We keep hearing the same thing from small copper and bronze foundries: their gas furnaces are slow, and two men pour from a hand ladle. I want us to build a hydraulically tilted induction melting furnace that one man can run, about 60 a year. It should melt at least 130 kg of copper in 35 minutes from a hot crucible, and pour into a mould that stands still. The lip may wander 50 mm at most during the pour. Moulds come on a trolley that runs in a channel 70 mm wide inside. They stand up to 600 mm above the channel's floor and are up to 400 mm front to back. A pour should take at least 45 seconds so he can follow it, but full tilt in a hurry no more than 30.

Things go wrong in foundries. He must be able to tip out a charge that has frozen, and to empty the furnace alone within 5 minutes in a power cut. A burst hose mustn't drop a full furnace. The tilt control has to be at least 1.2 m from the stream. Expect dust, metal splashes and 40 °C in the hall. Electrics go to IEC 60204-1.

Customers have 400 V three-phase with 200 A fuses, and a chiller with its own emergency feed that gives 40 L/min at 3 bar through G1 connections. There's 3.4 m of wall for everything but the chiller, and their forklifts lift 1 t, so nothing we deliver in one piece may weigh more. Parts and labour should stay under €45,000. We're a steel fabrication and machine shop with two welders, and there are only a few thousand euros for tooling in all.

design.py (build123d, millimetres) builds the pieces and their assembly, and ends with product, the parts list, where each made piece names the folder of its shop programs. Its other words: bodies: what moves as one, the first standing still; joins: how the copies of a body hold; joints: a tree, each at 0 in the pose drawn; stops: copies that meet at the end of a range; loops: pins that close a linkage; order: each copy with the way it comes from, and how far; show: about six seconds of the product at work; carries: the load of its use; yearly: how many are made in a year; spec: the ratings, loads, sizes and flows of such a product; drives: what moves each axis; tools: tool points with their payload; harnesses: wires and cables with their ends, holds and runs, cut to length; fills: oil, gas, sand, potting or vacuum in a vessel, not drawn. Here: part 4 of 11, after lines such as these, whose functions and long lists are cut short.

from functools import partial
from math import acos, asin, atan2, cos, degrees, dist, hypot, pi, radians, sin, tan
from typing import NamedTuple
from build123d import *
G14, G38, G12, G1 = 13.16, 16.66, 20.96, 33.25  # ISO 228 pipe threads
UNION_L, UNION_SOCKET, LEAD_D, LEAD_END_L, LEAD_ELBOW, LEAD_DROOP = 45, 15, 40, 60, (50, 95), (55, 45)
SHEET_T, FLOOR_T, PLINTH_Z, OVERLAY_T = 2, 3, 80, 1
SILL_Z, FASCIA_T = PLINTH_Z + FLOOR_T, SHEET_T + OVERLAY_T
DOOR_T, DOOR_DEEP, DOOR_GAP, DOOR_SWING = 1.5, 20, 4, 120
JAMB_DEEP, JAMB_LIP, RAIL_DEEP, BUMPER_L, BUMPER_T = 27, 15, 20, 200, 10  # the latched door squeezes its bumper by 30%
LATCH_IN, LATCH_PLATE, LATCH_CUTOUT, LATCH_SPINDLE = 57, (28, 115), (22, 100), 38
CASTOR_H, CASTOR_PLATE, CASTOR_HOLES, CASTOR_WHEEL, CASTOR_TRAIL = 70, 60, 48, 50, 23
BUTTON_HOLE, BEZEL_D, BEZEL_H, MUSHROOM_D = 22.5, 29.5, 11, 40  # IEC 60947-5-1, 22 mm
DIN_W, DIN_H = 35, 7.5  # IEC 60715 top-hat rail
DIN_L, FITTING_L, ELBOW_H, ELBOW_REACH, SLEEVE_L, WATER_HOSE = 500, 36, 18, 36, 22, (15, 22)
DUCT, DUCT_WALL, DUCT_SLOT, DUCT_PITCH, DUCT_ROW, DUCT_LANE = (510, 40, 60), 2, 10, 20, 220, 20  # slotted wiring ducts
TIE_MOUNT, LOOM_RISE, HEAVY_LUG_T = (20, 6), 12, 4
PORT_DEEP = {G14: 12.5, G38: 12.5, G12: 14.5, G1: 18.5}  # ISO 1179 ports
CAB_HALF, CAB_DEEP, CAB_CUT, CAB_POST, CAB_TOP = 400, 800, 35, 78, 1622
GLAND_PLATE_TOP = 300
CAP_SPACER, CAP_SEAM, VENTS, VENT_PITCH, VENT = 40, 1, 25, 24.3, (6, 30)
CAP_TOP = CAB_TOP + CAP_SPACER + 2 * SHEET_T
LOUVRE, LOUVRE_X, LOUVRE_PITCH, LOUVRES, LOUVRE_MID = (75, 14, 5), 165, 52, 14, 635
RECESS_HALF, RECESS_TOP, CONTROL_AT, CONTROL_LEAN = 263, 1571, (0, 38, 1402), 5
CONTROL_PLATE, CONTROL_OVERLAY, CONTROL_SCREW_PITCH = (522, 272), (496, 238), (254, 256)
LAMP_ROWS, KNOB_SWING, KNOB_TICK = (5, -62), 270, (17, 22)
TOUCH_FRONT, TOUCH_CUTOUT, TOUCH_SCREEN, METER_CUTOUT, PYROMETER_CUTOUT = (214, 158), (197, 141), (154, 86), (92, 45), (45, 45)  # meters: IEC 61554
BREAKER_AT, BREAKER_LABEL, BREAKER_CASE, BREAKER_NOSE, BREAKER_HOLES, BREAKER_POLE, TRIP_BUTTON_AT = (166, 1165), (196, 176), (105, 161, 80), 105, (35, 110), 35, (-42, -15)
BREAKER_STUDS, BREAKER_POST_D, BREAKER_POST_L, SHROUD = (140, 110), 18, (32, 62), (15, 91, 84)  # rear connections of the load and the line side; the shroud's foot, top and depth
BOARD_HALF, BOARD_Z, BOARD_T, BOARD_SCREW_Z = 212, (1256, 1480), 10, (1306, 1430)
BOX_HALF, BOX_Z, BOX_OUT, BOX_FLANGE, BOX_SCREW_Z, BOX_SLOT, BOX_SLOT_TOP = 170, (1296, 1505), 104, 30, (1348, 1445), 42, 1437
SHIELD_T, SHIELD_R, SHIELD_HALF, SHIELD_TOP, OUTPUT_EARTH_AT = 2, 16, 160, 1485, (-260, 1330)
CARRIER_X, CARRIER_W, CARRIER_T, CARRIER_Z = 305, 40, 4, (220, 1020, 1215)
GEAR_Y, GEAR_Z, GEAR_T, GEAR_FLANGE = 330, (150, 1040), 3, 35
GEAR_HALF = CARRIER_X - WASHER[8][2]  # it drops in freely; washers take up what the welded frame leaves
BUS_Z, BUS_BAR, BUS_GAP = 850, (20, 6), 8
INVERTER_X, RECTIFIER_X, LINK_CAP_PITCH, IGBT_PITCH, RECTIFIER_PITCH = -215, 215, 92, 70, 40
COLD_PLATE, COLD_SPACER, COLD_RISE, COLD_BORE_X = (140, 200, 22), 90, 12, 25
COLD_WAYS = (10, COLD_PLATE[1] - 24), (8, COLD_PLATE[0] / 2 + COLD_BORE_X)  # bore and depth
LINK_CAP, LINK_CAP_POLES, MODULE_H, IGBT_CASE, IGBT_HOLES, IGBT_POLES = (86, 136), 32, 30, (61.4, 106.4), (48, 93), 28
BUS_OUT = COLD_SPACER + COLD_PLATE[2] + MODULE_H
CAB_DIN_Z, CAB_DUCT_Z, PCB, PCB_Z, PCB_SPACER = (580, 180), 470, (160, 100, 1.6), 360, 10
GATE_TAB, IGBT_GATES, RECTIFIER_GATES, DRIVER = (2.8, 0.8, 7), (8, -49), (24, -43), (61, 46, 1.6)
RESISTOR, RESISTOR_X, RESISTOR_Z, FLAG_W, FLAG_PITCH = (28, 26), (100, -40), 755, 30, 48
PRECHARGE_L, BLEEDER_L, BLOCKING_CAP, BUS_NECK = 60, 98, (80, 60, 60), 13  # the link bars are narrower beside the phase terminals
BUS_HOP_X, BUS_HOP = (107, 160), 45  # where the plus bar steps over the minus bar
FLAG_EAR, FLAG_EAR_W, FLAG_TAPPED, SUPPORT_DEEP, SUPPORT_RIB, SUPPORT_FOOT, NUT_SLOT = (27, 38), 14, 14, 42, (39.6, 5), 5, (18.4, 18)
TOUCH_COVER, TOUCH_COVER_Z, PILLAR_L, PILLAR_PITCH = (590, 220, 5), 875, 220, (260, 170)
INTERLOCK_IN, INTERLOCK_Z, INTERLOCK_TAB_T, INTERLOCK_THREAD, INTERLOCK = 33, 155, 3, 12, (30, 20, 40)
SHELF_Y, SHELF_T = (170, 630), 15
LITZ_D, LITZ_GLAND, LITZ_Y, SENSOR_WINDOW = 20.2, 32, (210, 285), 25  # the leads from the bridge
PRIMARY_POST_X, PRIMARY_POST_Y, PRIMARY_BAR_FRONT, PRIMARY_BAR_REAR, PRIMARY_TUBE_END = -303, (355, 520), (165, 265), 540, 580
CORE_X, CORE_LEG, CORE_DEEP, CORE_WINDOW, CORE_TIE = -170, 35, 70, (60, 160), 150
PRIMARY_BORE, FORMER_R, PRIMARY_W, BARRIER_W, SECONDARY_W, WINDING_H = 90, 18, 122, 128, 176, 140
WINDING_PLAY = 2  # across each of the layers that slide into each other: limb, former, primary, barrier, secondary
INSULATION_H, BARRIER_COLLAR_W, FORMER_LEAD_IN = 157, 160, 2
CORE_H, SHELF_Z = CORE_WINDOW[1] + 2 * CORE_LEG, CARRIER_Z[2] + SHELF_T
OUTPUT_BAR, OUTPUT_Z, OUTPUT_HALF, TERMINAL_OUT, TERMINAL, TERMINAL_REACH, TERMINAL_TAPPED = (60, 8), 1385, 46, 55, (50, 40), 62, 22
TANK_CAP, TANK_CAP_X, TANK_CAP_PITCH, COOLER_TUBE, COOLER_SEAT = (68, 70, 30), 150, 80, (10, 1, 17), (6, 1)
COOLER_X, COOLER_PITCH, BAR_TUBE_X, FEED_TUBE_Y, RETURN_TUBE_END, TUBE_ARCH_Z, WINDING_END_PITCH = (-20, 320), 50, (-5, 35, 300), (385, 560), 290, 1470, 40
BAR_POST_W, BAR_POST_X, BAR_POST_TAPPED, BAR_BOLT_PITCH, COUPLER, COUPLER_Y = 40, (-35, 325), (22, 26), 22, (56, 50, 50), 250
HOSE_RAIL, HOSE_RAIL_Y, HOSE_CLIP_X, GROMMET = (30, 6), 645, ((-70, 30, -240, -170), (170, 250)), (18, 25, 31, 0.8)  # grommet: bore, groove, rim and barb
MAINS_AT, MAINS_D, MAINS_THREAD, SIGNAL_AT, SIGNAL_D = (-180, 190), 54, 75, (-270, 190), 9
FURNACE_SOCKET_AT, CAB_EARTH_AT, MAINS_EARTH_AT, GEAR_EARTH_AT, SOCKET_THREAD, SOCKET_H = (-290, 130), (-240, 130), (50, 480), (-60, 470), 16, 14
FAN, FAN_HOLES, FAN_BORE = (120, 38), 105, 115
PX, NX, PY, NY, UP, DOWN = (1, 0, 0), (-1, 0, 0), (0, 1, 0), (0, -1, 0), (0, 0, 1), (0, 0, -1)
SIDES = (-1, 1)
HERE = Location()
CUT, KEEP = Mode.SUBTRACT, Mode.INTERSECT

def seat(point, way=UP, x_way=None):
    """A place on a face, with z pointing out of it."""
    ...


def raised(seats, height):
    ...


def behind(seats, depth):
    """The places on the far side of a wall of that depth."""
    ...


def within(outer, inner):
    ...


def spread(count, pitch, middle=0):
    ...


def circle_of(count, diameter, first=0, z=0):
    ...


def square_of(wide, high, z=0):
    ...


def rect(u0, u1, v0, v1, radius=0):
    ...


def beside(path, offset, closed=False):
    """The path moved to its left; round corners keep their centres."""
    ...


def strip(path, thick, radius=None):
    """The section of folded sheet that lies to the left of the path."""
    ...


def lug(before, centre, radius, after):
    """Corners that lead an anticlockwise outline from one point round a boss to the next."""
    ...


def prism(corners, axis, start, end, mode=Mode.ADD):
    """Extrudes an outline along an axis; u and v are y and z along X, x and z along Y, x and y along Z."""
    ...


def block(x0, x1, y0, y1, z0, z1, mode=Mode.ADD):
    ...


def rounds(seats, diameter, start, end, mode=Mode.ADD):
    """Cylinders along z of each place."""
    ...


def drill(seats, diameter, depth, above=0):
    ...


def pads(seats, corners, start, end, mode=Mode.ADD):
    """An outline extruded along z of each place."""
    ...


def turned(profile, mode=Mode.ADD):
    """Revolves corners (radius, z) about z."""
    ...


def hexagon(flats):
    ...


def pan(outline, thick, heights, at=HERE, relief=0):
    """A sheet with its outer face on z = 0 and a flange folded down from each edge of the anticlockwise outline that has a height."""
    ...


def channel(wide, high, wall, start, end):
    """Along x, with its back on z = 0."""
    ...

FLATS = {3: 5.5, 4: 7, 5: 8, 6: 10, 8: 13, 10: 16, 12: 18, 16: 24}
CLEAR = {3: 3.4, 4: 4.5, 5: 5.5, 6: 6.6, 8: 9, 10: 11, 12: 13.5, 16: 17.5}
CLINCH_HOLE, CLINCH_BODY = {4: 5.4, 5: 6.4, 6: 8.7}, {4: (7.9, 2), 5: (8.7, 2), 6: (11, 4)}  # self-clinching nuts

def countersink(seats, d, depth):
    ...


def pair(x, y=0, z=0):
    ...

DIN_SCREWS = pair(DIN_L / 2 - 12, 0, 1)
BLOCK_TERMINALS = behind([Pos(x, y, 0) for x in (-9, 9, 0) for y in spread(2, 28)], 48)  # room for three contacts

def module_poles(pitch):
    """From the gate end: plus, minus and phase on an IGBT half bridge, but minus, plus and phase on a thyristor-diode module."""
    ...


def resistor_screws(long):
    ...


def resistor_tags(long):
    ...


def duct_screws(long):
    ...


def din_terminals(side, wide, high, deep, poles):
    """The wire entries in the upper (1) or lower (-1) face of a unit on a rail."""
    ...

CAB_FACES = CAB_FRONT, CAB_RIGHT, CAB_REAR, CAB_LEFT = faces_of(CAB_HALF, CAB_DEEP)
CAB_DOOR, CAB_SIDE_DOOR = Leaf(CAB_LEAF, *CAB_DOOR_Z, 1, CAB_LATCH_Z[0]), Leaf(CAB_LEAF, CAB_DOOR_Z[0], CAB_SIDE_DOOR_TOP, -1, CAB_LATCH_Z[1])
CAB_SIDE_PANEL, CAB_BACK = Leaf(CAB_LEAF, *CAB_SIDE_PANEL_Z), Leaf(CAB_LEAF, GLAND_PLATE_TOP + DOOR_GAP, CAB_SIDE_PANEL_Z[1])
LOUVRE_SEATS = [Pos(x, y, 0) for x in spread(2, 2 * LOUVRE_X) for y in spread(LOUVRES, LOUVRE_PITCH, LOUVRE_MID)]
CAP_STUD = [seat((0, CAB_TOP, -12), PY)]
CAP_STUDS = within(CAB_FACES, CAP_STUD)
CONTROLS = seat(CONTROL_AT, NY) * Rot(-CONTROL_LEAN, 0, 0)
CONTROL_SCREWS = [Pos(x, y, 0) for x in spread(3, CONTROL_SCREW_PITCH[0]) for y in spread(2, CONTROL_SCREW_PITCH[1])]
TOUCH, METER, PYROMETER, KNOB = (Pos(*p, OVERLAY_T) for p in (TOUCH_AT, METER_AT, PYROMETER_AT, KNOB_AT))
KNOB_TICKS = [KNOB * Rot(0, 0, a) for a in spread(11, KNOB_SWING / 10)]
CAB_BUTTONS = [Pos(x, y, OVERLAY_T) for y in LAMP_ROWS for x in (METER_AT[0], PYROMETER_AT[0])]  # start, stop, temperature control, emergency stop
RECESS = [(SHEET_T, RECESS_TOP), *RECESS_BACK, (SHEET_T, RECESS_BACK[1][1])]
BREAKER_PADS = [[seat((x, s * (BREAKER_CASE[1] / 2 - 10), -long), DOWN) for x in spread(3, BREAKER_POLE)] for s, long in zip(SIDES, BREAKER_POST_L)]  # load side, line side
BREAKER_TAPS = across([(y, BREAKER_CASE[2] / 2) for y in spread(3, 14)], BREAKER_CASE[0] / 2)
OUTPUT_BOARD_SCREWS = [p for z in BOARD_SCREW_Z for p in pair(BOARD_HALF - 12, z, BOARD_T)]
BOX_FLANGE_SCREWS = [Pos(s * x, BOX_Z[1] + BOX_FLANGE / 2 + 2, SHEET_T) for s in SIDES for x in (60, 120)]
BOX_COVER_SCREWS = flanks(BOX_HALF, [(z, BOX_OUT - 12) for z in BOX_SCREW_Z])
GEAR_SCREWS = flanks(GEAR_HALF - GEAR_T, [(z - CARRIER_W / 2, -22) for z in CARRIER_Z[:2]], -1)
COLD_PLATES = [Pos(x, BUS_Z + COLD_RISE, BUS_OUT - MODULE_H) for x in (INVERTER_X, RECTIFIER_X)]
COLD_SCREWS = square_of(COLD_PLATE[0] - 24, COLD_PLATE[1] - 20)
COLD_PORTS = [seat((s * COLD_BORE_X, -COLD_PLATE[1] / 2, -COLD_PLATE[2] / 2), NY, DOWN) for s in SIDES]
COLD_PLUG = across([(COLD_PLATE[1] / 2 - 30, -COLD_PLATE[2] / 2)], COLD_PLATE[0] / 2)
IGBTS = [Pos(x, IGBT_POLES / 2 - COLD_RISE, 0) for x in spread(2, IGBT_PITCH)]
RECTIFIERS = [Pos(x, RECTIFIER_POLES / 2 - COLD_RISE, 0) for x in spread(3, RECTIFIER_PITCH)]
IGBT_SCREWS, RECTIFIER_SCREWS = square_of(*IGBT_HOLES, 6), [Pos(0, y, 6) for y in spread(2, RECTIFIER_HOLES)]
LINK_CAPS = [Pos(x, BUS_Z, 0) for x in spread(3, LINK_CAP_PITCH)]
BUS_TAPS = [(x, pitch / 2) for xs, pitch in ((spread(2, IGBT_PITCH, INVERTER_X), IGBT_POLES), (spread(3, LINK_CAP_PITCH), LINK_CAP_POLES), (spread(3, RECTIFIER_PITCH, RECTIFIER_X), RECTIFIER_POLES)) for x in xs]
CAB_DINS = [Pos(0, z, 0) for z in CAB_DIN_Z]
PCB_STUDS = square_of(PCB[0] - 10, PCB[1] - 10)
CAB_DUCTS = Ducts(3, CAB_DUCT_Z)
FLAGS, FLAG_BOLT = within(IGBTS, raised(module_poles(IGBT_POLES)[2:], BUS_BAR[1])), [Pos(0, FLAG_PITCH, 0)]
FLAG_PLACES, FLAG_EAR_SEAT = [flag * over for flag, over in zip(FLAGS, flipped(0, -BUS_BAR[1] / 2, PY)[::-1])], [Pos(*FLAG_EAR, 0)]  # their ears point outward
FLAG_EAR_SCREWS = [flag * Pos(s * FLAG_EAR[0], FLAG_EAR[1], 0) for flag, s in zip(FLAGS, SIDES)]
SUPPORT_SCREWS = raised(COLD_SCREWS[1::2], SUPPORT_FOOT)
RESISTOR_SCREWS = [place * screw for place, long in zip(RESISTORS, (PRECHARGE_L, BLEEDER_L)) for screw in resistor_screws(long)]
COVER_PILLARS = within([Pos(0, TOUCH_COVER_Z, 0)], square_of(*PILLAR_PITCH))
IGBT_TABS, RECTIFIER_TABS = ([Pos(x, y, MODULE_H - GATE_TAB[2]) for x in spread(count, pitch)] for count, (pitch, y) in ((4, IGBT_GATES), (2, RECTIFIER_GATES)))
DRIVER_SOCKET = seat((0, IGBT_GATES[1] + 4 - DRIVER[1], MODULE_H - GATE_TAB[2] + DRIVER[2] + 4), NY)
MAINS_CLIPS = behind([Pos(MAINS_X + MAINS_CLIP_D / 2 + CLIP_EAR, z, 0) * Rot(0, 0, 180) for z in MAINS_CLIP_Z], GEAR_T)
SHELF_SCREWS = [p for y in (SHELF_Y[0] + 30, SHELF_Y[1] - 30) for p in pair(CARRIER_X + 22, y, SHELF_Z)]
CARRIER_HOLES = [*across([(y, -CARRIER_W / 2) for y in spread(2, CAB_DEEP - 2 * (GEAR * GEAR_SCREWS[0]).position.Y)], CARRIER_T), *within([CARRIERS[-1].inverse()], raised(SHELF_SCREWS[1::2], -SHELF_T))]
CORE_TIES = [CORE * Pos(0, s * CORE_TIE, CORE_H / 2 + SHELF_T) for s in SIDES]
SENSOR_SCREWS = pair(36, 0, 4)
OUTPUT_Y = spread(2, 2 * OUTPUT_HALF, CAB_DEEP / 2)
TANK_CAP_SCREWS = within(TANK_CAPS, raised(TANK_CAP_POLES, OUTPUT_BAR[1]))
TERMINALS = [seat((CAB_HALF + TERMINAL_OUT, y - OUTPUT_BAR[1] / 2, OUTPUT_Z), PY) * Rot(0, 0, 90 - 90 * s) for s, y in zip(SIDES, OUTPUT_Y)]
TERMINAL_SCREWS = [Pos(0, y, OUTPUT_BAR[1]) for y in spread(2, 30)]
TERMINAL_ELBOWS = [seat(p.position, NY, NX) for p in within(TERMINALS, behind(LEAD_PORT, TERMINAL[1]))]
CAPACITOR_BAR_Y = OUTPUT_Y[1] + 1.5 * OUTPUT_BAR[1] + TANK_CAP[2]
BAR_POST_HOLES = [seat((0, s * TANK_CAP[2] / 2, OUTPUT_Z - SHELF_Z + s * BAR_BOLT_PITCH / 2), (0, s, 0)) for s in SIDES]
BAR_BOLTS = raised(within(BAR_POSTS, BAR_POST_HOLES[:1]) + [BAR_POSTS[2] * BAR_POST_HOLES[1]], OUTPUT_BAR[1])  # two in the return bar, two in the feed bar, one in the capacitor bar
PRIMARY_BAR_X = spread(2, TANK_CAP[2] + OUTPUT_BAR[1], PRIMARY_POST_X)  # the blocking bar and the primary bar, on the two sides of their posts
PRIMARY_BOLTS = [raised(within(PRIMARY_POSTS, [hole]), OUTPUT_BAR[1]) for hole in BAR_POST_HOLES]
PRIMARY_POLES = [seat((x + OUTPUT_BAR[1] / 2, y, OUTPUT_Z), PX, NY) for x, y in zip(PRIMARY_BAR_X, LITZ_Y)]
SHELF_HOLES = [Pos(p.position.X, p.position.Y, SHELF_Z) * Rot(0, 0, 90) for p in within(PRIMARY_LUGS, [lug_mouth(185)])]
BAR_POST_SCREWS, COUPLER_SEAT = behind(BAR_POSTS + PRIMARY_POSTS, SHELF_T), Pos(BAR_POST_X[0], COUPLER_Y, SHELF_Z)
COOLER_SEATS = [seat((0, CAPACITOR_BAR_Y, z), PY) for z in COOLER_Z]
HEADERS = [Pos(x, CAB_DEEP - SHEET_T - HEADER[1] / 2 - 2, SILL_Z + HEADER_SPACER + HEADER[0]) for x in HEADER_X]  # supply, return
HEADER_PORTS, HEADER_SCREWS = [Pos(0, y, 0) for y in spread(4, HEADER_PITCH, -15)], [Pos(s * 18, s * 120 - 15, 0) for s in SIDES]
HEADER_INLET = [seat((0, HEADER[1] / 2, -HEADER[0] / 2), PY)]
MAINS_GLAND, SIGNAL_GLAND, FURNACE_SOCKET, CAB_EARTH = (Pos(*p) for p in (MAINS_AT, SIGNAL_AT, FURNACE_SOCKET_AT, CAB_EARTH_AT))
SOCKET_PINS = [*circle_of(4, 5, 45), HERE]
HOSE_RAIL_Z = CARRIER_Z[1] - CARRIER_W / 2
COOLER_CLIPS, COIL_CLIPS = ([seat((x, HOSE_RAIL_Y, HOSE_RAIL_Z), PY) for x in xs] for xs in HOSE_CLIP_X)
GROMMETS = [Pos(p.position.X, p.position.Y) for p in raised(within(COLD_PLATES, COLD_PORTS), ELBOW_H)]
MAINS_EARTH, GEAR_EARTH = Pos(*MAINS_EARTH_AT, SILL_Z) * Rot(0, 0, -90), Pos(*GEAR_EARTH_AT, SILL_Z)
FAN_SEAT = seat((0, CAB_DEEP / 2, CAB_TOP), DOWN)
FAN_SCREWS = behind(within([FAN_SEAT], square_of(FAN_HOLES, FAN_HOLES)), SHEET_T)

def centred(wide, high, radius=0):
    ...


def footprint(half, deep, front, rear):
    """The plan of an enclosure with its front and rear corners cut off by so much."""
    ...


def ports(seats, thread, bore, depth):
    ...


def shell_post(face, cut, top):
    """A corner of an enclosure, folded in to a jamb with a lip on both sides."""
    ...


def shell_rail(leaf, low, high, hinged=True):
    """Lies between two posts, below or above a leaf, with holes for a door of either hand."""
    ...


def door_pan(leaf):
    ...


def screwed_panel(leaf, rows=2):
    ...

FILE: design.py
def make_latch_cam():
    back = -JAMB_DEEP - SHEET_T - 3
    with BuildPart() as part:
        prism(rect(-10, LATCH_IN - 1, -10, 10, 8), "Z", back, back + 3)
        prism(hexagon(10), "Z", back - 4, back)
    return part.part


def make_castor_pad():
    with BuildPart() as part:
        prism(centred(CASTOR_PLATE + 4, CASTOR_PLATE + 4, 6), "Z", 0, PLINTH_Z - CASTOR_H)
        drill(square_of(CASTOR_HOLES, CASTOR_HOLES), 6, 0, PLINTH_Z - CASTOR_H)
    return part.part


def castor_fork(tread, swivel):
    """With its axle, the brake's pedal behind the wheel, and the top plate, from which it is swivelled so far."""
    half, axle, plate = tread / 2 + 2, (-CASTOR_TRAIL, CASTOR_WHEEL / 2 - CASTOR_H), [Rot(0, 0, -swivel)]
    with BuildPart() as part:
        prism([(21, -16), (-32, -16), *lug((-32, -16), axle, 9, (21, -21)), (21, -21)], "Y", -half - 2, half + 2)
        block(-60, 19, -half, half, -CASTOR_H, -18.5, CUT)
        rounds([HERE], 46, -16, -9)
        prism(strip([(-30, -16), (-46, -19), (-62, -32)], 2), "Y", -tread / 2, tread / 2)
        rounds([seat((axle[0], 0, axle[1]), PY)], 6, -half, half)
        pads([seat((axle[0], s * (half + 2), axle[1]), (0, s, 0)) for s in SIDES], hexagon(10), 0, 4)
        rounds([HERE], 42, -9, -2)
        pads(plate, centred(CASTOR_PLATE, CASTOR_PLATE, 6), -2, 0)
        drill(within(plate, square_of(CASTOR_HOLES, CASTOR_HOLES)), CLEAR[6], 2)
    return part.part


def castor_wheel(tread):
    axle = [seat((-CASTOR_TRAIL, 0, CASTOR_WHEEL / 2 - CASTOR_H), PY)]
    with BuildPart() as part:
        rounds(axle, CASTOR_WHEEL, -tread / 2, tread / 2)
        fillet(part.edges().filter_by(GeomType.CIRCLE), 3)
        rounds(axle, 16, -tread / 2 - 1.9, tread / 2 + 1.9)
        drill(axle, 6.1, tread, tread)
    return part.part


def make_button_bezel():
    with BuildPart() as part:
        turned([(0, -16), (11, -16), (11, 0), (BEZEL_D / 2, 0), (BEZEL_D / 2, BEZEL_H, 2), (11.3, BEZEL_H), (11.3, 1), (0, 1)])
    return part.part


def make_button_cap():
    with BuildPart() as part:
        turned([(0, 5), (11.25, 5), (11.25, BEZEL_H + 3, 2), (0, BEZEL_H + 3)])
    return part.part


def make_stop_mushroom():
    with BuildPart() as part:
        turned([(0, 5), (11.25, 5), (11.25, 16), (MUSHROOM_D / 2, 21), (MUSHROOM_D / 2, 28, 3), (8, 30), (8, 29.5), (0, 29.5)])
    return part.part


def make_contact_block():
    """With the ring nut that bears on the back of the panel."""
    with BuildPart() as part:
        rounds([HERE], 29, -16, 0)
        prism(centred(30, 40, 2), "Z", -48, -16)
        drill([HERE], 22, 15)
        drill(BLOCK_TERMINALS, 3, 4)
    return part.part


def make_din_rail():
    with BuildPart() as part:
        prism(strip([(-DIN_W / 2, DIN_H - 1), (-13.5, DIN_H - 1), (-13.5, 0), (13.5, 0), (13.5, DIN_H - 1), (DIN_W / 2, DIN_H - 1)], 1, 0.8), "X", -DIN_L / 2, DIN_L / 2)
        drill(DIN_SCREWS, CLEAR[5], 1)
    return part.part


def din_unit(wide, high, deep, poles):
    """A unit whose lips take the flanges of the rail, with a row of screw terminals on each shoulder."""
    shoulder = 0.75 * deep
    with BuildPart() as part:
        prism(centred(wide, high), "Z", 2, shoulder)
        prism(centred(wide, 0.6 * high), "Z", shoulder, deep)
        prism(centred(wide, DIN_W - 4), "Z", 2, DIN_H, CUT)
        prism(centred(wide, DIN_W), "Z", DIN_H - 1, DIN_H, CUT)
        drill([Pos(x, s * 0.4 * high, shoulder) for s in SIDES for x in spread(poles, wide / poles)], 4.5, 5)
        drill([entry for s in SIDES for entry in din_terminals(s, wide, high, deep, poles)], 3, 8)
    return part.part


def wiring_duct(long, mouths=0):
    """Its fingers are broken out where other ducts meet it."""
    _, wide, high = DUCT
    with BuildPart() as part:
        channel(wide, high - DUCT_WALL, DUCT_WALL, -long / 2, long / 2)
        pads([Pos(x, 0, 0) for x in spread(long // DUCT_PITCH, DUCT_PITCH)], centred(DUCT_SLOT, wide), 10, high, CUT)
        if mouths:
            pads([Pos(x, wide / 2, 0) for x in spread(mouths, DUCT_ROW)], centred(wide + DUCT_SLOT, wide), DUCT_WALL, high, CUT)
        drill(duct_screws(long), CLEAR[5], DUCT_WALL)
    return part.part


def duct_lid(long):
    _, wide, high = DUCT
    with BuildPart() as part:
        prism(centred(long, wide), "Z", high - DUCT_WALL, high)
        pads([Pos(0, s * (wide / 2 - DUCT_WALL - 0.5), high - DUCT_WALL) for s in SIDES], centred(long, 1), -3, 0)
    return part.part


def make_tie_mount():
    side, high = TIE_MOUNT
    with BuildPart() as part:
        prism(centred(side, side, 2), "Z", 0, 2)
        prism(centred(10, 8, 1), "Z", 2, high)
        prism(centred(5, 8), "Z", 2, high - 1.5, CUT)
    return part.part


def standoff(d, long, stud):
    with BuildPart() as part:
        prism(hexagon(FLATS[d]), "Z", 0, long)
        rounds([HERE], d, -stud, 0)
        drill([Pos(0, 0, long)], d, 2.5 * d)
    return part.part


def crimp_sleeve(spigot, hose):
    """Its collar grips a hose tail or tube, and its skirt the hose."""
    with BuildPart() as part:
        turned([(spigot / 2, 0), (hose / 2 + 0.8, 0, 1), (hose / 2 + 0.8, SLEEVE_L), (hose / 2, SLEEVE_L), (hose / 2, 2), (spigot / 2, 2)])
    return part.part


def stud_fitting(thread, flats, spigot, bore, long=FITTING_L, hose=0):
    """A straight fitting: pipe thread, hexagon, and the end that takes the hose."""
    with BuildPart() as part:
        rounds([HERE], thread, 1 - PORT_DEEP[thread], 0)
        prism(hexagon(flats), "Z", 0, 8)
        rounds([HERE], spigot, 8, long)
        if hose:
            add(Pos(0, 0, long - SLEEVE_L) * crimp_sleeve(spigot, hose))
        drill([HERE], bore, PORT_DEEP[thread], long)
    return part.part


def elbow_fitting(thread, flats, spigot, bore, hose=0):
    """Its hose leaves along x."""
    outlet = [seat((0, 0, ELBOW_H), PX)]
    with BuildPart() as part:
        rounds([HERE], thread, 1 - PORT_DEEP[thread], 0)
        prism(centred(flats, flats, 3), "Z", 0, ELBOW_H + flats / 2)
        rounds(outlet, spigot, 0, ELBOW_REACH)
        if hose:
            add(outlet[0] * Pos(0, 0, ELBOW_REACH - SLEEVE_L) * crimp_sleeve(spigot, hose))
        drill([HERE], bore, PORT_DEEP[thread], ELBOW_H + bore / 2 + 0.5)
        drill(outlet, bore - 1, 0, ELBOW_REACH)
    return part.part


def cable_gland(thread, cable):
    flats = 1.2 * thread
    with BuildPart() as part:
        turned([(cable / 2, -10), (thread / 2, -10), (thread / 2, 0), (flats / 2 - 0.5, 0), (flats / 2 - 0.5, 16 + thread / 2, 4), (cable / 2, 16 + thread / 2)])
        pads([HERE, Pos(0, 0, 12)], hexagon(flats), 0, 7)
        drill([HERE], cable, 0, 20)
    return part.part


def gland_nut(thread):
    with BuildPart() as part:
        prism(hexagon(1.2 * thread), "Z", 0, 6)
        drill([HERE], thread, 0, 6)
    return part.part


# ================================================================ pieces: power cabinet, outside
def make_cabinet_floor():
    with BuildPart() as part:
        prism(footprint(CAB_HALF, CAB_DEEP, CAB_CUT, CAB_CUT), "Z", PLINTH_Z, SILL_Z)
        drill(within(HEADERS, HEADER_SCREWS), CLINCH_HOLE[6], 200)
        drill([MAINS_EARTH], CLEAR[10], FLOOR_T)
    return part.part


def make_cabinet_post():
    return shell_post(CAB_POST, CAB_CUT, CAB_TOP)


def make_cabinet_sill():
    return shell_rail(CAB_DOOR, SILL_Z, CAB_DOOR.low - DOOR_GAP)


def make_cabinet_middle_rail():
    return shell_rail(CAB_SIDE_DOOR, CAB_SIDE_DOOR.high + DOOR_GAP, CAB_SIDE_PANEL.low - DOOR_GAP)


def make_cabinet_top_rail():
    with BuildPart() as part:
        add(shell_rail(CAB_SIDE_PANEL, CAB_SIDE_PANEL.high + DOOR_GAP, CAB_TOP, False))
        drill(CAP_STUD, CLINCH_HOLE[5], SHEET_T)
    return part.part


def make_gland_plate():
    with BuildPart() as part:
        add(shell_rail(CAB_BACK, SILL_Z, GLAND_PLATE_TOP, False))
        drill([CAB_REAR.inverse() * p for p in within(HEADERS, HEADER_INLET)], 50, 0, 10)
        drill([MAINS_GLAND], MAINS_THREAD + 0.5, SHEET_T)
        drill([SIGNAL_GLAND], 20.5, SHEET_T)
        drill([FURNACE_SOCKET], SOCKET_THREAD + 0.5, SHEET_T)
    return part.part


def make_furnace_socket():
    """M12, A-coded, IEC 61076-2-101."""
    with BuildPart() as part:
        rounds([HERE], SOCKET_THREAD, -10, 0)
        prism(hexagon(19), "Z", 0, 4)
        rounds([HERE], 15, 4, SOCKET_H)
        drill([Pos(0, 0, SOCKET_H)], 12, 9)
        rounds([HERE], 8, 0, SOCKET_H)
        drill(raised(SOCKET_PINS, SOCKET_H), 1.1, 8)
    return part.part


def make_interlock_tab():
    with BuildPart() as part:
        prism(rect(-15, INTERLOCK_IN + DOOR_GAP, -15, 15, 3), "Z", -INTERLOCK_TAB_T, 0)
        drill([HERE], INTERLOCK_THREAD + 0.5, INTERLOCK_TAB_T)
    return part.part


def make_door_switch():
    """The shut door holds its plunger in."""
    wide, high, deep = INTERLOCK
    with BuildPart() as part:
        prism(centred(wide, high, 2), "Z", -INTERLOCK_TAB_T - deep, -INTERLOCK_TAB_T)
        turned([(0, -INTERLOCK_TAB_T), (INTERLOCK_THREAD / 2, -INTERLOCK_TAB_T), (INTERLOCK_THREAD / 2, 14), (4, 14), (4, JAMB_DEEP + SHEET_T - DOOR_T, 2), (0, JAMB_DEEP + SHEET_T - DOOR_T)])
    return part.part


def make_fascia():
    with BuildPart() as part:
        add(shell_rail(CAB_DOOR, CAB_DOOR.high + DOOR_GAP, CAB_TOP))
        prism(rect(-RECESS_HALF, RECESS_HALF, RECESS[-1][1], RECESS_TOP), "Z", -SHEET_T, 0, CUT)
        pads([Pos(*BREAKER_AT)], centred(BREAKER_NOSE + 2, BREAKER_NOSE + 2, 3), -SHEET_T, 0, CUT)
        drill(CAP_STUD, CLINCH_HOLE[5], SHEET_T)
    return part.part


def make_control_recess():
    with BuildPart() as part:
        prism(strip([(SHEET_T, RECESS_TOP + 20), *RECESS], SHEET_T), "X", -RECESS_HALF, RECESS_HALF)
        pads([CONTROLS], centred(CONTROL_OVERLAY[0] - 10, CONTROL_OVERLAY[1] - 4, 5), -3 * SHEET_T, 0, CUT)
        drill(within([CONTROLS], CONTROL_SCREWS), CLINCH_HOLE[4], 3 * SHEET_T)
    return part.part


def make_recess_cheek():
    with BuildPart() as part:
        block(-SHEET_T / 2, SHEET_T / 2, SHEET_T, RECESS[1][0] + 6, RECESS[-1][1] - 6, RECESS_TOP + 6)
    return part.part


def control_sheet(size, start, end):
    with BuildPart() as part:
        prism(centred(*size, 3), "Z", start, end)
        for place, cutout in ((TOUCH, TOUCH_CUTOUT), (METER, METER_CUTOUT), (PYROMETER, PYROMETER_CUTOUT)):
            pads([place], centred(*cutout), -FASCIA_T, 0, CUT)
        drill(CAB_BUTTONS, BUTTON_HOLE, FASCIA_T)
        drill([KNOB], 10.5, FASCIA_T)
    return part.part


def make_control_plate():
    with BuildPart() as part:
        add(control_sheet(CONTROL_PLATE, -SHEET_T, 0))
        drill(CONTROL_SCREWS, CLEAR[4], SHEET_T)
    return part.part


def make_control_overlay():
    with BuildPart() as part:
        add(control_sheet(CONTROL_OVERLAY, 0, OVERLAY_T))
        pads(KNOB_TICKS, rect(-0.5, 0.5, *KNOB_TICK), -0.3, 0, CUT)
    return part.part


def make_breaker_overlay():
    with BuildPart() as part:
        prism(centred(*BREAKER_LABEL, 5), "Z", 0, OVERLAY_T)
        prism(centred(BREAKER_NOSE + 2, BREAKER_NOSE + 2, 3), "Z", 0, OVERLAY_T, CUT)
    return part.part


def instrument(front, rise, cutout, deep, window):
    with BuildPart() as part:
        prism(centred(*front, 3), "Z", 0, rise)
        chamfer(part.edges().group_by(Axis.Z)[-1], 1)
        prism(centred(*(size - 0.6 for size in cutout), 2), "Z", -deep, 0)
        prism(centred(*window), "Z", rise - 1.5, rise, CUT)
    return part.part


def instrument_window(rise, window):
    with BuildPart() as part:
        prism(centred(*window), "Z", rise - 1.5, rise - 0.5)
    return part.part


def make_temperature_controller():
    with BuildPart() as part:
        add(instrument((48, 48), 11, PYROMETER_CUTOUT, 84, (40, 26)))
        pads([Pos(x, -18, 11) for x in spread(4, 10)], centred(7, 5, 1), 0, 0.8)
    return part.part


def make_potentiometer():
    with BuildPart() as part:
        turned([(0, -28), (12, -28), (12, -FASCIA_T), (5, -FASCIA_T), (5, 5), (3, 5), (3, 16), (0, 16)])
    return part.part


def make_potentiometer_nut():
    with BuildPart() as part:
        prism(hexagon(13), "Z", 0, 2.5)
        drill([HERE], 10, 0, 2.5)
    return part.part


def make_power_knob():
    with BuildPart() as part:
        turned([(9, 0.5), (14, 0.5), (14, 4), (11, 6), (10, 20, 1), (0, 20), (0, 16.05), (3.05, 16.05), (3.05, 5.5), (9, 5.5)])
        drill(circle_of(10, 23, 0, 20), 4, 13)
        block(-0.5, 0.5, 2, 10, 19.5, 20, CUT)
    return part.part


def make_breaker_case():
    """Its sleeved terminal posts stand out at the rear, where a key reaches the lugs with the breaker in place."""
    wide, high, deep = BREAKER_CASE
    with BuildPart() as part:
        prism(centred(wide, high), "Z", 0, deep - 0.5)
        prism(centred(BREAKER_NOSE, BREAKER_NOSE, 3), "Z", 0, deep + 6)
        prism(centred(30, 56, 2), "Z", deep, deep + 9)
        prism(centred(16.2, 44), "Z", deep - 14, deep + 9, CUT)
        drill(square_of(84, 84, deep + 6), 6, 2)
        drill([Pos(*TRIP_BUTTON_AT, deep + 6)], 10, 3)
        rounds([Pos(*TRIP_BUTTON_AT)], 8, deep, deep + 6)
        for row, long in zip(BREAKER_PADS, BREAKER_POST_L):
            rounds(row, BREAKER_POST_D, -long, 0)
            drill(row, 8, 18)
        drill(BREAKER_TAPS, 4, 10)
        drill(behind(square_of(*BREAKER_HOLES), 0), 5, 12)
    return part.part


def make_breaker_shroud():
    """Clips over the line terminals, which stay live when the breaker has opened."""
    (foot, top, deep), half = SHROUD, 1.5 * BREAKER_POLE + 1
    with BuildPart() as part:
        prism([(foot, -deep), (top, -deep), (top, 6), (BREAKER_CASE[1] / 2, 6), (BREAKER_CASE[1] / 2, 0), (top - 2, 0), (top - 2, -10), (foot, -10)], "X", -half, half)
        pads([Pos(x, 0, 0) for x in spread(3, BREAKER_POLE)], rect(*spread(2, BREAKER_POLE - 2), foot, top - 2), 2 - deep, -10, CUT)
    return part.part


def make_breaker_toggle():
    deep = BREAKER_CASE[2]
    with BuildPart() as part:
        prism([(-9, deep - 8), (9, deep - 8), (18, deep + 24, 2), (4, deep + 28, 2)], "X", -8.05, 8.05)
    return part.part


def make_breaker_plate():
    with BuildPart() as part:
        prism(centred(BREAKER_STUDS[0] + 24, BREAKER_STUDS[1] + 24, 5), "Z", -GEAR_T, 0)
        drill(square_of(*BREAKER_STUDS) + square_of(*BREAKER_HOLES), CLEAR[5], GEAR_T)
        drill(sum(BREAKER_PADS, []), BREAKER_POST_D + 8, max(BREAKER_POST_L))
    return part.part


def make_breaker_stud():
    with BuildPart() as part:
        rounds([HERE], 12, 0, BREAKER_CASE[2])
        drill([HERE], 5, 0, 14)
    return part.part


def make_cabinet_roof():
    with BuildPart() as part:
        prism(beside(footprint(CAB_HALF, CAB_DEEP, CAB_CUT, CAB_CUT), 2 * SHEET_T, True), "Z", CAB_TOP, CAB_TOP + SHEET_T)
        drill(CAP_STUDS, CLEAR[5], 0, SHEET_T)
        drill([FAN_SEAT], FAN_BORE, SHEET_T)
        drill(FAN_SCREWS, CLEAR[4], SHEET_T)
    return part.part


def make_cabinet_cap():
    with BuildPart() as part:
        pan(footprint(CAB_HALF, CAB_DEEP, CAB_CUT, CAB_CUT), SHEET_T, [CAP_TOP - CAB_TOP - CAP_SEAM] * 8, Pos(0, 0, CAP_TOP), SHEET_T / 2)
        pads(within(CAB_FACES, [Pos(x, CAB_TOP + CAP_SPACER / 2 + CAP_SEAM, 0) for x in spread(VENTS, VENT_PITCH)]), centred(*VENT), -SHEET_T, 0, CUT)
        drill(CAP_STUDS, CLEAR[5], 0, CAP_TOP - CAB_TOP)
    return part.part


def make_cabinet_door():
    return door_pan(CAB_DOOR)


def louvre_hood():
    long, wide, high = LOUVRE
    with BuildPart() as part:
        prism([(-wide / 2, 0), (wide / 2, 0), (-wide / 2, high)], "X", -long / 2, long / 2)
        prism([(-long / 2, 0), (long / 2, 0), (long / 2 - high, high), (high - long / 2, high)], "Y", -wide, wide, KEEP)
    return part.part


def make_cabinet_side_door():
    hood = louvre_hood()
    with BuildPart() as part:
        add(door_pan(CAB_SIDE_DOOR))
        add([place * hood for place in LOUVRE_SEATS])
        add([place * hood for place in raised(LOUVRE_SEATS, -DOOR_T)], mode=CUT)
    return part.part


def make_cabinet_side_panel():
    return screwed_panel(CAB_SIDE_PANEL)


def make_cabinet_back():
    return screwed_panel(CAB_BACK, 3)


def make_output_panel():
    with BuildPart() as part:
        add(screwed_panel(CAB_SIDE_PANEL))
        prism(rect(25 - BOARD_HALF, BOARD_HALF - 25, BOARD_Z[0] + 12, BOARD_Z[1] - 12, 10), "Z", -SHEET_T, 0, CUT)
        drill(OUTPUT_BOARD_SCREWS + BOX_FLANGE_SCREWS, CLINCH_HOLE[5], BOARD_T + SHEET_T)
    return part.part


def make_output_board():
    """The output bars and the two water hoses pass through it."""
    with BuildPart() as part:
        prism(rect(-BOARD_HALF, BOARD_HALF, *BOARD_Z, 3), "Z", 0, BOARD_T)
        pads(pair(OUTPUT_HALF, OUTPUT_Z), centred(OUTPUT_BAR[1] + 0.4, OUTPUT_BAR[0] + 6, 3), 0, BOARD_T, CUT)
        drill([CAB_RIGHT.inverse() * p * seat((0, 0, ELBOW_H), PX) for p in TERMINAL_ELBOWS], 26, 0, TERMINAL_OUT)
        drill(OUTPUT_BOARD_SCREWS, CLEAR[5], BOARD_T)
    return part.part


def make_output_box():
    """Its rear wall is notched for the two furnace leads."""
    (low, top), r = BOX_Z, LEAD_D / 2 + 8
    with BuildPart() as part:
        prism(strip([(BOX_HALF, low), (BOX_HALF, top), (-BOX_HALF, top), (-BOX_HALF, low)], SHEET_T), "Z", BOARD_T + 0.5, BOX_OUT)
        prism(strip([(top + BOX_FLANGE, SHEET_T), (top, SHEET_T), (top, 2 * BOARD_T)], SHEET_T), "X", 2 * SHEET_T - BOX_HALF, BOX_HALF - 2 * SHEET_T)
        for z0, z1 in ((low - r, OUTPUT_Z - TERMINAL_REACH + r), spread(2, 2 * r, OUTPUT_Z + TERMINAL_REACH)):
            prism(rect(z0, z1, -r, TERMINAL_OUT + r - 4, 20), "X", BOX_HALF - SHEET_T, BOX_HALF, CUT)
        drill(BOX_FLANGE_SCREWS, CLEAR[5], SHEET_T)
        drill(BOX_COVER_SCREWS, CLEAR[4], SHEET_T)
    return part.part


def make_output_cover():
    half = BOX_HALF - SHEET_T
    with BuildPart() as part:
        prism(strip([(half, BOX_OUT - RAIL_DEEP), (half, BOX_OUT), (-half, BOX_OUT), (-half, BOX_OUT - RAIL_DEEP)], SHEET_T), "Y", BOX_Z[0], BOX_Z[1] - 2 * SHEET_T)
        pads(pair(OUTPUT_HALF, 0, BOX_OUT), rect(-BOX_SLOT / 2, BOX_SLOT / 2, BOX_Z[0] - 10, BOX_SLOT_TOP, 5), -SHEET_T, 0, CUT)
        drill(BOX_COVER_SCREWS, CLINCH_HOLE[4], 2 * SHEET_T)
    return part.part


def make_terminal_shield():
    """Lines the slotted cover and closes the box below, so that no finger reaches the terminals"""
    low, front = BOX_Z[0] - SHIELD_T, BOX_OUT - SHEET_T
    with BuildPart() as part:
        prism(strip([(SHIELD_TOP, front), (low, front), (low, BOARD_T + 1)], SHIELD_T, SHIELD_R), "X", -SHIELD_HALF, SHIELD_HALF)
    return part.part


# ================================================================ pieces: power cabinet, inside
def make_carrier():
    """An angle from the front post to the rear one, drilled for the gear plate and for the shelf."""
    half = CAB_DEEP / 2 - JAMB_DEEP - SHEET_T
    with BuildPart() as part:
        prism([(0, 0), (0, -CARRIER_W), (CARRIER_T, -CARRIER_W), (CARRIER_T, -CARRIER_T), (CARRIER_W, -CARRIER_T), (CARRIER_W, 0)], "Y", -half, half)
        drill(CARRIER_HOLES, CLEAR[8], CARRIER_T)
    return part.part


def make_hose_rail():
    """A flat bar between the middle carriers, to which the rising water hoses are clipped."""
    high, thick = HOSE_RAIL
    with BuildPart() as part:
        block(-CARRIER_X, CARRIER_X, HOSE_RAIL_Y - thick, HOSE_RAIL_Y, *spread(2, high, HOSE_RAIL_Z))
        drill(COOLER_CLIPS + COIL_CLIPS, 5, thick)
    return part.part


def make_grommet():
    (bore, groove, rim), barb = (d / 2 for d in GROMMET[:3]), GROMMET[3]
    with BuildPart() as part:
        turned([(bore, -GEAR_T - 5), (groove - barb, -GEAR_T - 5), (groove + barb, -GEAR_T), (groove, -GEAR_T), (groove, 0), (rim, 0), (rim, 3, 2), (bore, 3, 2)])
    return part.part


def make_gear_plate():
    with BuildPart() as part:
        pan(rect(-GEAR_HALF, GEAR_HALF, *GEAR_Z), GEAR_T, (0, GEAR_FLANGE, 0, GEAR_FLANGE))
        drill(GEAR_SCREWS, CLEAR[8], GEAR_T)
        drill(within(COLD_PLATES, COLD_SCREWS), CLINCH_HOLE[6], BUS_OUT)
        drill(GROMMETS, GROMMET[1], GEAR_T)
        drill(LINK_CAPS, CLEAR[12], GEAR_T)
        drill(within(CAB_DINS, DIN_SCREWS) + CAB_DUCTS.screws() + MAINS_CLIPS + COVER_PILLARS, 5, 10)
        drill(RESISTOR_SCREWS, 4, 10)
        drill(within([Pos(0, PCB_Z, 0)], PCB_STUDS), 3, GEAR_T)
    return part.part

def cold_plate(screws):
    """Water rises in one bore, crosses in a plugged one and returns in the third."""
    wide, high, thick = COLD_PLATE
    with BuildPart() as part:
        prism(centred(wide, high), "Z", -thick, 0)
        ports(COLD_PORTS, G14, *COLD_WAYS[0])
        ports(COLD_PLUG, G14, *COLD_WAYS[1])
        drill(COLD_SCREWS, CLEAR[6], thick)
        drill(screws, 6, 20)
    return part.part


def make_inverter_cold_plate():
    return cold_plate(within(IGBTS, IGBT_SCREWS))


def make_rectifier_cold_plate():
    return cold_plate(within(RECTIFIERS, RECTIFIER_SCREWS))


def port_plug(thread, head, key):
    with BuildPart() as part:
        turned([(0, -10), (thread / 2, -10), (thread / 2, 0), (head / 2, 0), (head / 2, 3), (0, 3)])
        prism(hexagon(key), "Z", -3, 3, CUT)
    return part.part


def make_port_plug():
    return port_plug(G14, 18, 6)


def power_module(case, screws, pitch, gates):
    with BuildPart() as part:
        prism(centred(*case, 3), "Z", 0, MODULE_H - 7)
        pads(module_poles(pitch), centred(22, pitch - 8, 2), -7, 0)
        drill(module_poles(pitch), 6, 12)
        pads(screws, centred(15, 15), 0, MODULE_H, CUT)
        drill(screws, CLEAR[6], 6)
        pads(gates, centred(*GATE_TAB[:2]), 0, GATE_TAB[2])
    return part.part


def make_gate_driver():
    """It is soldered onto the gate tabs of its module."""
    (wide, long, thick), tabs = DRIVER, Pos(0, IGBT_GATES[1], MODULE_H - GATE_TAB[2])
    with BuildPart() as part:
        pads([tabs], rect(-wide / 2, wide / 2, 4 - long, 4, 2), 0, thick)
        pads([tabs * Pos(0, -16, thick)], centred(24, 16, 2), 0, 12)  # isolating transformer
        pads(within([tabs], pair(21, -16, thick)), centred(8, 10), 0, 2.5)
        pads([DRIVER_SOCKET], centred(22, 8), -9, 0)
        pads([DRIVER_SOCKET], centred(20, 6), -6, 0, CUT)
        drill(IGBT_TABS, GATE_TAB[0] + 0.2, 0, thick)
    return part.part


def make_link_capacitor():
    poles = [Pos(0, y, BUS_OUT) for y in spread(2, LINK_CAP_POLES)]
    with BuildPart() as part:
        turned([(0, -16), (6, -16), (6, 0), (LINK_CAP[0] / 2, 0, 3), (LINK_CAP[0] / 2, LINK_CAP[1], 2), (0, LINK_CAP[1])])
        rounds(poles, 14, LINK_CAP[1] - BUS_OUT, 0)
        drill(poles, 6, 12)
    return part.part


def link_bar_plan(side):
    """It runs on that side along bridge and capacitors, and changes sides for the rectifier, whose poles lie the other way round.
    There it is cut back, to stay 10 from the phase terminals and 7.5 from the heels of their lugs."""
    wide, low = BUS_BAR[0], BUS_GAP / 2
    start, (near, far), end = BUS_TAPS[0][0] - 15, spread(2, wide, sum(BUS_HOP_X) / 2), BUS_TAPS[-1][0] + 15
    return [(x, side * y, 2) for x, y in ((start, low), (near, low), (near, -low - BUS_NECK), (end, -low - BUS_NECK), (end, -low), (far, -low), (far, low + wide), (start, low + wide))]


def link_bar_holes(side):
    return [Pos(x, side * y * SIDES[x < BUS_HOP_X[0]], BUS_BAR[1] / 2) for x, y in BUS_TAPS]


def make_minus_link_bar():
    thick = BUS_BAR[1]
    with BuildPart() as part:
        prism(link_bar_plan(1), "Z", -thick / 2, thick / 2)
        drill(link_bar_holes(1), CLEAR[6], thick)
    return part.part


def make_plus_link_bar():
    """It steps over the minus bar where the two change sides."""
    thick, (up, down) = BUS_BAR[1], BUS_HOP_X
    low, high = -thick / 2, BUS_HOP - thick / 2
    with BuildPart() as part:
        prism(strip([(-GEAR_HALF, low), (up + thick, low), (up + thick, high), (down - thick, high), (down - thick, low), (GEAR_HALF, low)], thick, 1.5 * thick), "Y", -2 * BUS_BAR[0], 2 * BUS_BAR[0])
        prism(link_bar_plan(-1), "Z", low - 1, high + thick + 1, KEEP)
        drill(link_bar_holes(-1), CLEAR[6], thick)
    return part.part


def make_blocking_capacitor():
    """In series with the primary, it keeps direct current out of the core. Its stud draws it onto the water-cooled blocking bar, and the lead from the bridge is bolted on top."""
    with BuildPart() as part:
        prism(centred(*BLOCKING_CAP[:2], 6), "Z", 0, BLOCKING_CAP[2])
        rounds([HERE], 12, -22, 0)
        drill([Pos(0, 0, BLOCKING_CAP[2])], 12, 23)
    return part.part


def make_touch_cover():
    """Stands between the front door and the bars and terminals of the power stage."""
    wide, high, thick = TOUCH_COVER
    with BuildPart() as part:
        prism(centred(wide, high, 8), "Z", 0, thick)
        drill(square_of(*PILLAR_PITCH, thick), CLEAR[5], thick)
    return part.part


def make_bridge_flag():
    """It takes the lug of the transformer's lead, which is too large for the module's terminal; its ear is screwed to the flag support."""
    half, top, tip, (low, high) = FLAG_W / 2, FLAG_PITCH + FLAG_W / 2, FLAG_EAR[0] + FLAG_EAR_W / 2, spread(2, FLAG_EAR_W, FLAG_EAR[1])
    with BuildPart() as part:
        prism([(x, y, 2) for x, y in ((-half, -10), (half, -10), (half, low), (tip, low), (tip, high), (half, high), (half, top), (-half, top))], "Z", -BUS_BAR[1], 0)
        drill([HERE, *FLAG_EAR_SEAT], CLEAR[6], BUS_BAR[1])
        drill(FLAG_BOLT, CLEAR[12], BUS_BAR[1])
    return part.part


def make_flag_support():
    """Stands on the cold plate and keeps the leads' weight and the bolts' torque off the modules' terminals: the flags lie against its rib, and their nuts in its slots."""
    half, top = COLD_PLATE[0] / 2, COLD_PLATE[1] / 2
    with BuildPart() as part:
        block(-half, half, top - SUPPORT_DEEP, top, 0, MODULE_H)
        block(*spread(2, SUPPORT_RIB[0]), top - SUPPORT_DEEP, top, MODULE_H, MODULE_H + SUPPORT_RIB[1])
        for x in spread(2, IGBT_PITCH):
            block(*spread(2, NUT_SLOT[0], x), top - SUPPORT_DEEP, top, MODULE_H - NUT_SLOT[1], MODULE_H, CUT)
        drill(SUPPORT_SCREWS, CLEAR[6], SUPPORT_FOOT)
        drill(SUPPORT_SCREWS, CLEAR[10], 0, MODULE_H)
        drill(FLAG_EAR_SCREWS, 6, BUS_BAR[1] + FLAG_TAPPED)
    return part.part


def make_snubber():
    with BuildPart() as part:
        prism(centred(44, 16, 2), "Z", 0, 38)
        prism(centred(14, IGBT_POLES + 14, 3), "Z", 0, 1)
        drill([Pos(0, y, 1) for y in spread(2, IGBT_POLES)], CLEAR[6], 1)
    return part.part


def clad_resistor(long):
    wide, high = RESISTOR
    with BuildPart() as part:
        prism(centred(long + 24, wide), "Z", 0, 3)
        prism(rect(-wide / 2, wide / 2, 0, high, 2), "X", -long / 2, long / 2)
        rounds(resistor_tags(long), 3, -8, 0)
        drill(resistor_screws(long), CLEAR[4], 3)
    return part.part


def make_control_board():
    with BuildPart() as part:
        prism(centred(*PCB[:2], 3), "Z", 0, PCB[2])
        drill(PCB_STUDS, 3.2, 0, PCB[2])
    return part.part


def make_shelf():
    with BuildPart() as part:
        block(-CARRIER_X - CARRIER_W, CARRIER_X + CARRIER_W, *SHELF_Y, CARRIER_Z[2], SHELF_Z)
        drill(SHELF_SCREWS + CORE_TIES, CLEAR[8], 2 * CORE_H)
        drill(SHELF_HOLES, LITZ_GLAND, SHELF_T)
        drill(within([SHELF_HOLES[1], COUPLER_SEAT], SENSOR_SCREWS), 4, 2 * SHELF_T)
        countersink(BAR_POST_SCREWS, 10, SHELF_T)
    return part.part


def make_core_half():
    """Half of a wound and cut loop; two loops side by side make the middle limb."""
    wide, high = CORE_WINDOW
    with BuildPart() as part:
        prism([(0, 0), (wide + 2 * CORE_LEG, 0), (wide + 2 * CORE_LEG, CORE_H / 2, CORE_LEG + 3), (0, CORE_H / 2, CORE_LEG + 3)], "X", -CORE_DEEP / 2, CORE_DEEP / 2)
        prism(rect(CORE_LEG, CORE_LEG + wide, -high / 2, high / 2, 3), "X", -CORE_DEEP / 2, CORE_DEEP / 2, CUT)
    return part.part


def winding_outline(wide):
    return centred(wide, wide, max(FORMER_R, (wide - CORE_DEEP) / 2))


def winding_layer(inner, outer):
    with BuildPart() as part:
        for wide, mode in ((outer, Mode.ADD), (inner, CUT)):
            prism(winding_outline(wide), "Z", -WINDING_H / 2, WINDING_H / 2, mode)
    return part.part


def collared_tube(bore, wide, collar):
    """It stands on the floors of the core's windows, and its winding stands on its collar."""
    foot = -CORE_WINDOW[1] / 2
    prism(winding_outline(wide), "Z", foot, foot + INSULATION_H)
    prism(winding_outline(collar), "Z", foot, -WINDING_H / 2)
    prism(bore, "Z", foot, foot + INSULATION_H, CUT)


def make_winding_former():
    """It slides into the primary and over the painted limb; its lead-in clears the round corners of the core's windows."""
    bore = CORE_DEEP + WINDING_PLAY
    with BuildPart() as part:
        collared_tube(centred(bore, bore), PRIMARY_BORE - WINDING_PLAY, PRIMARY_W)
        chamfer(part.faces().sort_by(Axis.Z)[0].inner_wires()[0].edges(), FORMER_LEAD_IN)
    return part.part


def make_primary_winding():
    """One layer of glass-taped copper tube 10 x 14 x 1.5. The water of the blocking and primary tubes, which are brazed into its ends, runs through it and takes its 1.4 kW."""
    return winding_layer(PRIMARY_BORE, PRIMARY_W)


def make_winding_barrier():
    """It slides into the secondary, and the primary into it."""
    with BuildPart() as part:
        collared_tube(winding_outline(PRIMARY_W + WINDING_PLAY), BARRIER_W, BARRIER_COLLAR_W)
    return part.part


def make_secondary_winding():
    """One layer of glass-taped copper tube 25 x 15 x 2. The water of the cooling and return tubes, which are brazed into its ends, runs through it and takes its 1.7 kW."""
    return winding_layer(BARRIER_W + WINDING_PLAY, SECONDARY_W)


def make_core_clamp():
    with BuildPart() as part:
        prism(centred(CORE_DEEP, 2 * (CORE_TIE + 20), 5), "Z", 0, SHELF_T)
        drill([Pos(0, s * CORE_TIE, SHELF_T) for s in SIDES], CLEAR[8], SHELF_T)
    return part.part


def transformer_bar(k):
    """Stands on edge on two posts, with a tube brazed along its top that leads water and current to one end of the primary."""
    with BuildPart() as part:
        block(*spread(2, OUTPUT_BAR[1], PRIMARY_BAR_X[k]), PRIMARY_BAR_FRONT[k], PRIMARY_BAR_REAR, *spread(2, OUTPUT_BAR[0], OUTPUT_Z))
        drill(PRIMARY_BOLTS[k], CLEAR[8], OUTPUT_BAR[1])
        drill([PRIMARY_POLES[k]], CLEAR[12], OUTPUT_BAR[1])
    return part.part


def make_blocking_bar():
    return transformer_bar(0)


def make_primary_bar():
    return transformer_bar(1)


def output_bar(path, holes):
    with BuildPart() as part:
        prism(strip(path, OUTPUT_BAR[1], 10), "Z", *spread(2, OUTPUT_BAR[0], OUTPUT_Z))
        drill(holes, CLEAR[8], OUTPUT_BAR[1])
    return part.part


def make_return_bar():
    x, y = CORE_X + SECONDARY_W / 2, OUTPUT_Y[0] - OUTPUT_BAR[1] / 2
    return output_bar([(x, CAB_DEEP / 2 - 5), (x, y), (CAB_HALF + TERMINAL_OUT + TERMINAL[0] / 2, y)], BAR_BOLTS + within(TERMINALS, TERMINAL_SCREWS))


def capacitor_bar_blank():
    x = CORE_X + SECONDARY_W / 2
    return output_bar([(COOLER_X[1] - 20, CAPACITOR_BAR_Y), (x, CAPACITOR_BAR_Y), (x, CAB_DEEP / 2 + 5)], BAR_BOLTS + TANK_CAP_SCREWS)


def make_capacitor_bar():
    with BuildPart() as part:
        add(capacitor_bar_blank())
        pads(COOLER_SEATS, centred(2 * CAB_HALF, COOLER_SEAT[0]), -COOLER_SEAT[1], 0, CUT)
    return part.part


def make_feed_bar():
    y = OUTPUT_Y[1] - OUTPUT_BAR[1] / 2
    return output_bar([(BAR_POST_X[0] - BAR_POST_W / 2, y), (CAB_HALF + TERMINAL_OUT + TERMINAL[0] / 2, y)], BAR_BOLTS + TANK_CAP_SCREWS + within(TERMINALS, TERMINAL_SCREWS))


def make_bar_post():
    """Stands on the shelf and carries the output bars, so that neither their weight nor the leads' pull reaches the winding or the capacitors."""
    with BuildPart() as part:
        prism(centred(BAR_POST_W, TANK_CAP[2]), "Z", 0, OUTPUT_Z + OUTPUT_BAR[0] / 2 - SHELF_Z)
        drill(BAR_POST_HOLES, 8, BAR_POST_TAPPED[0])
        drill(behind([HERE], 0), 10, BAR_POST_TAPPED[1])
    return part.part
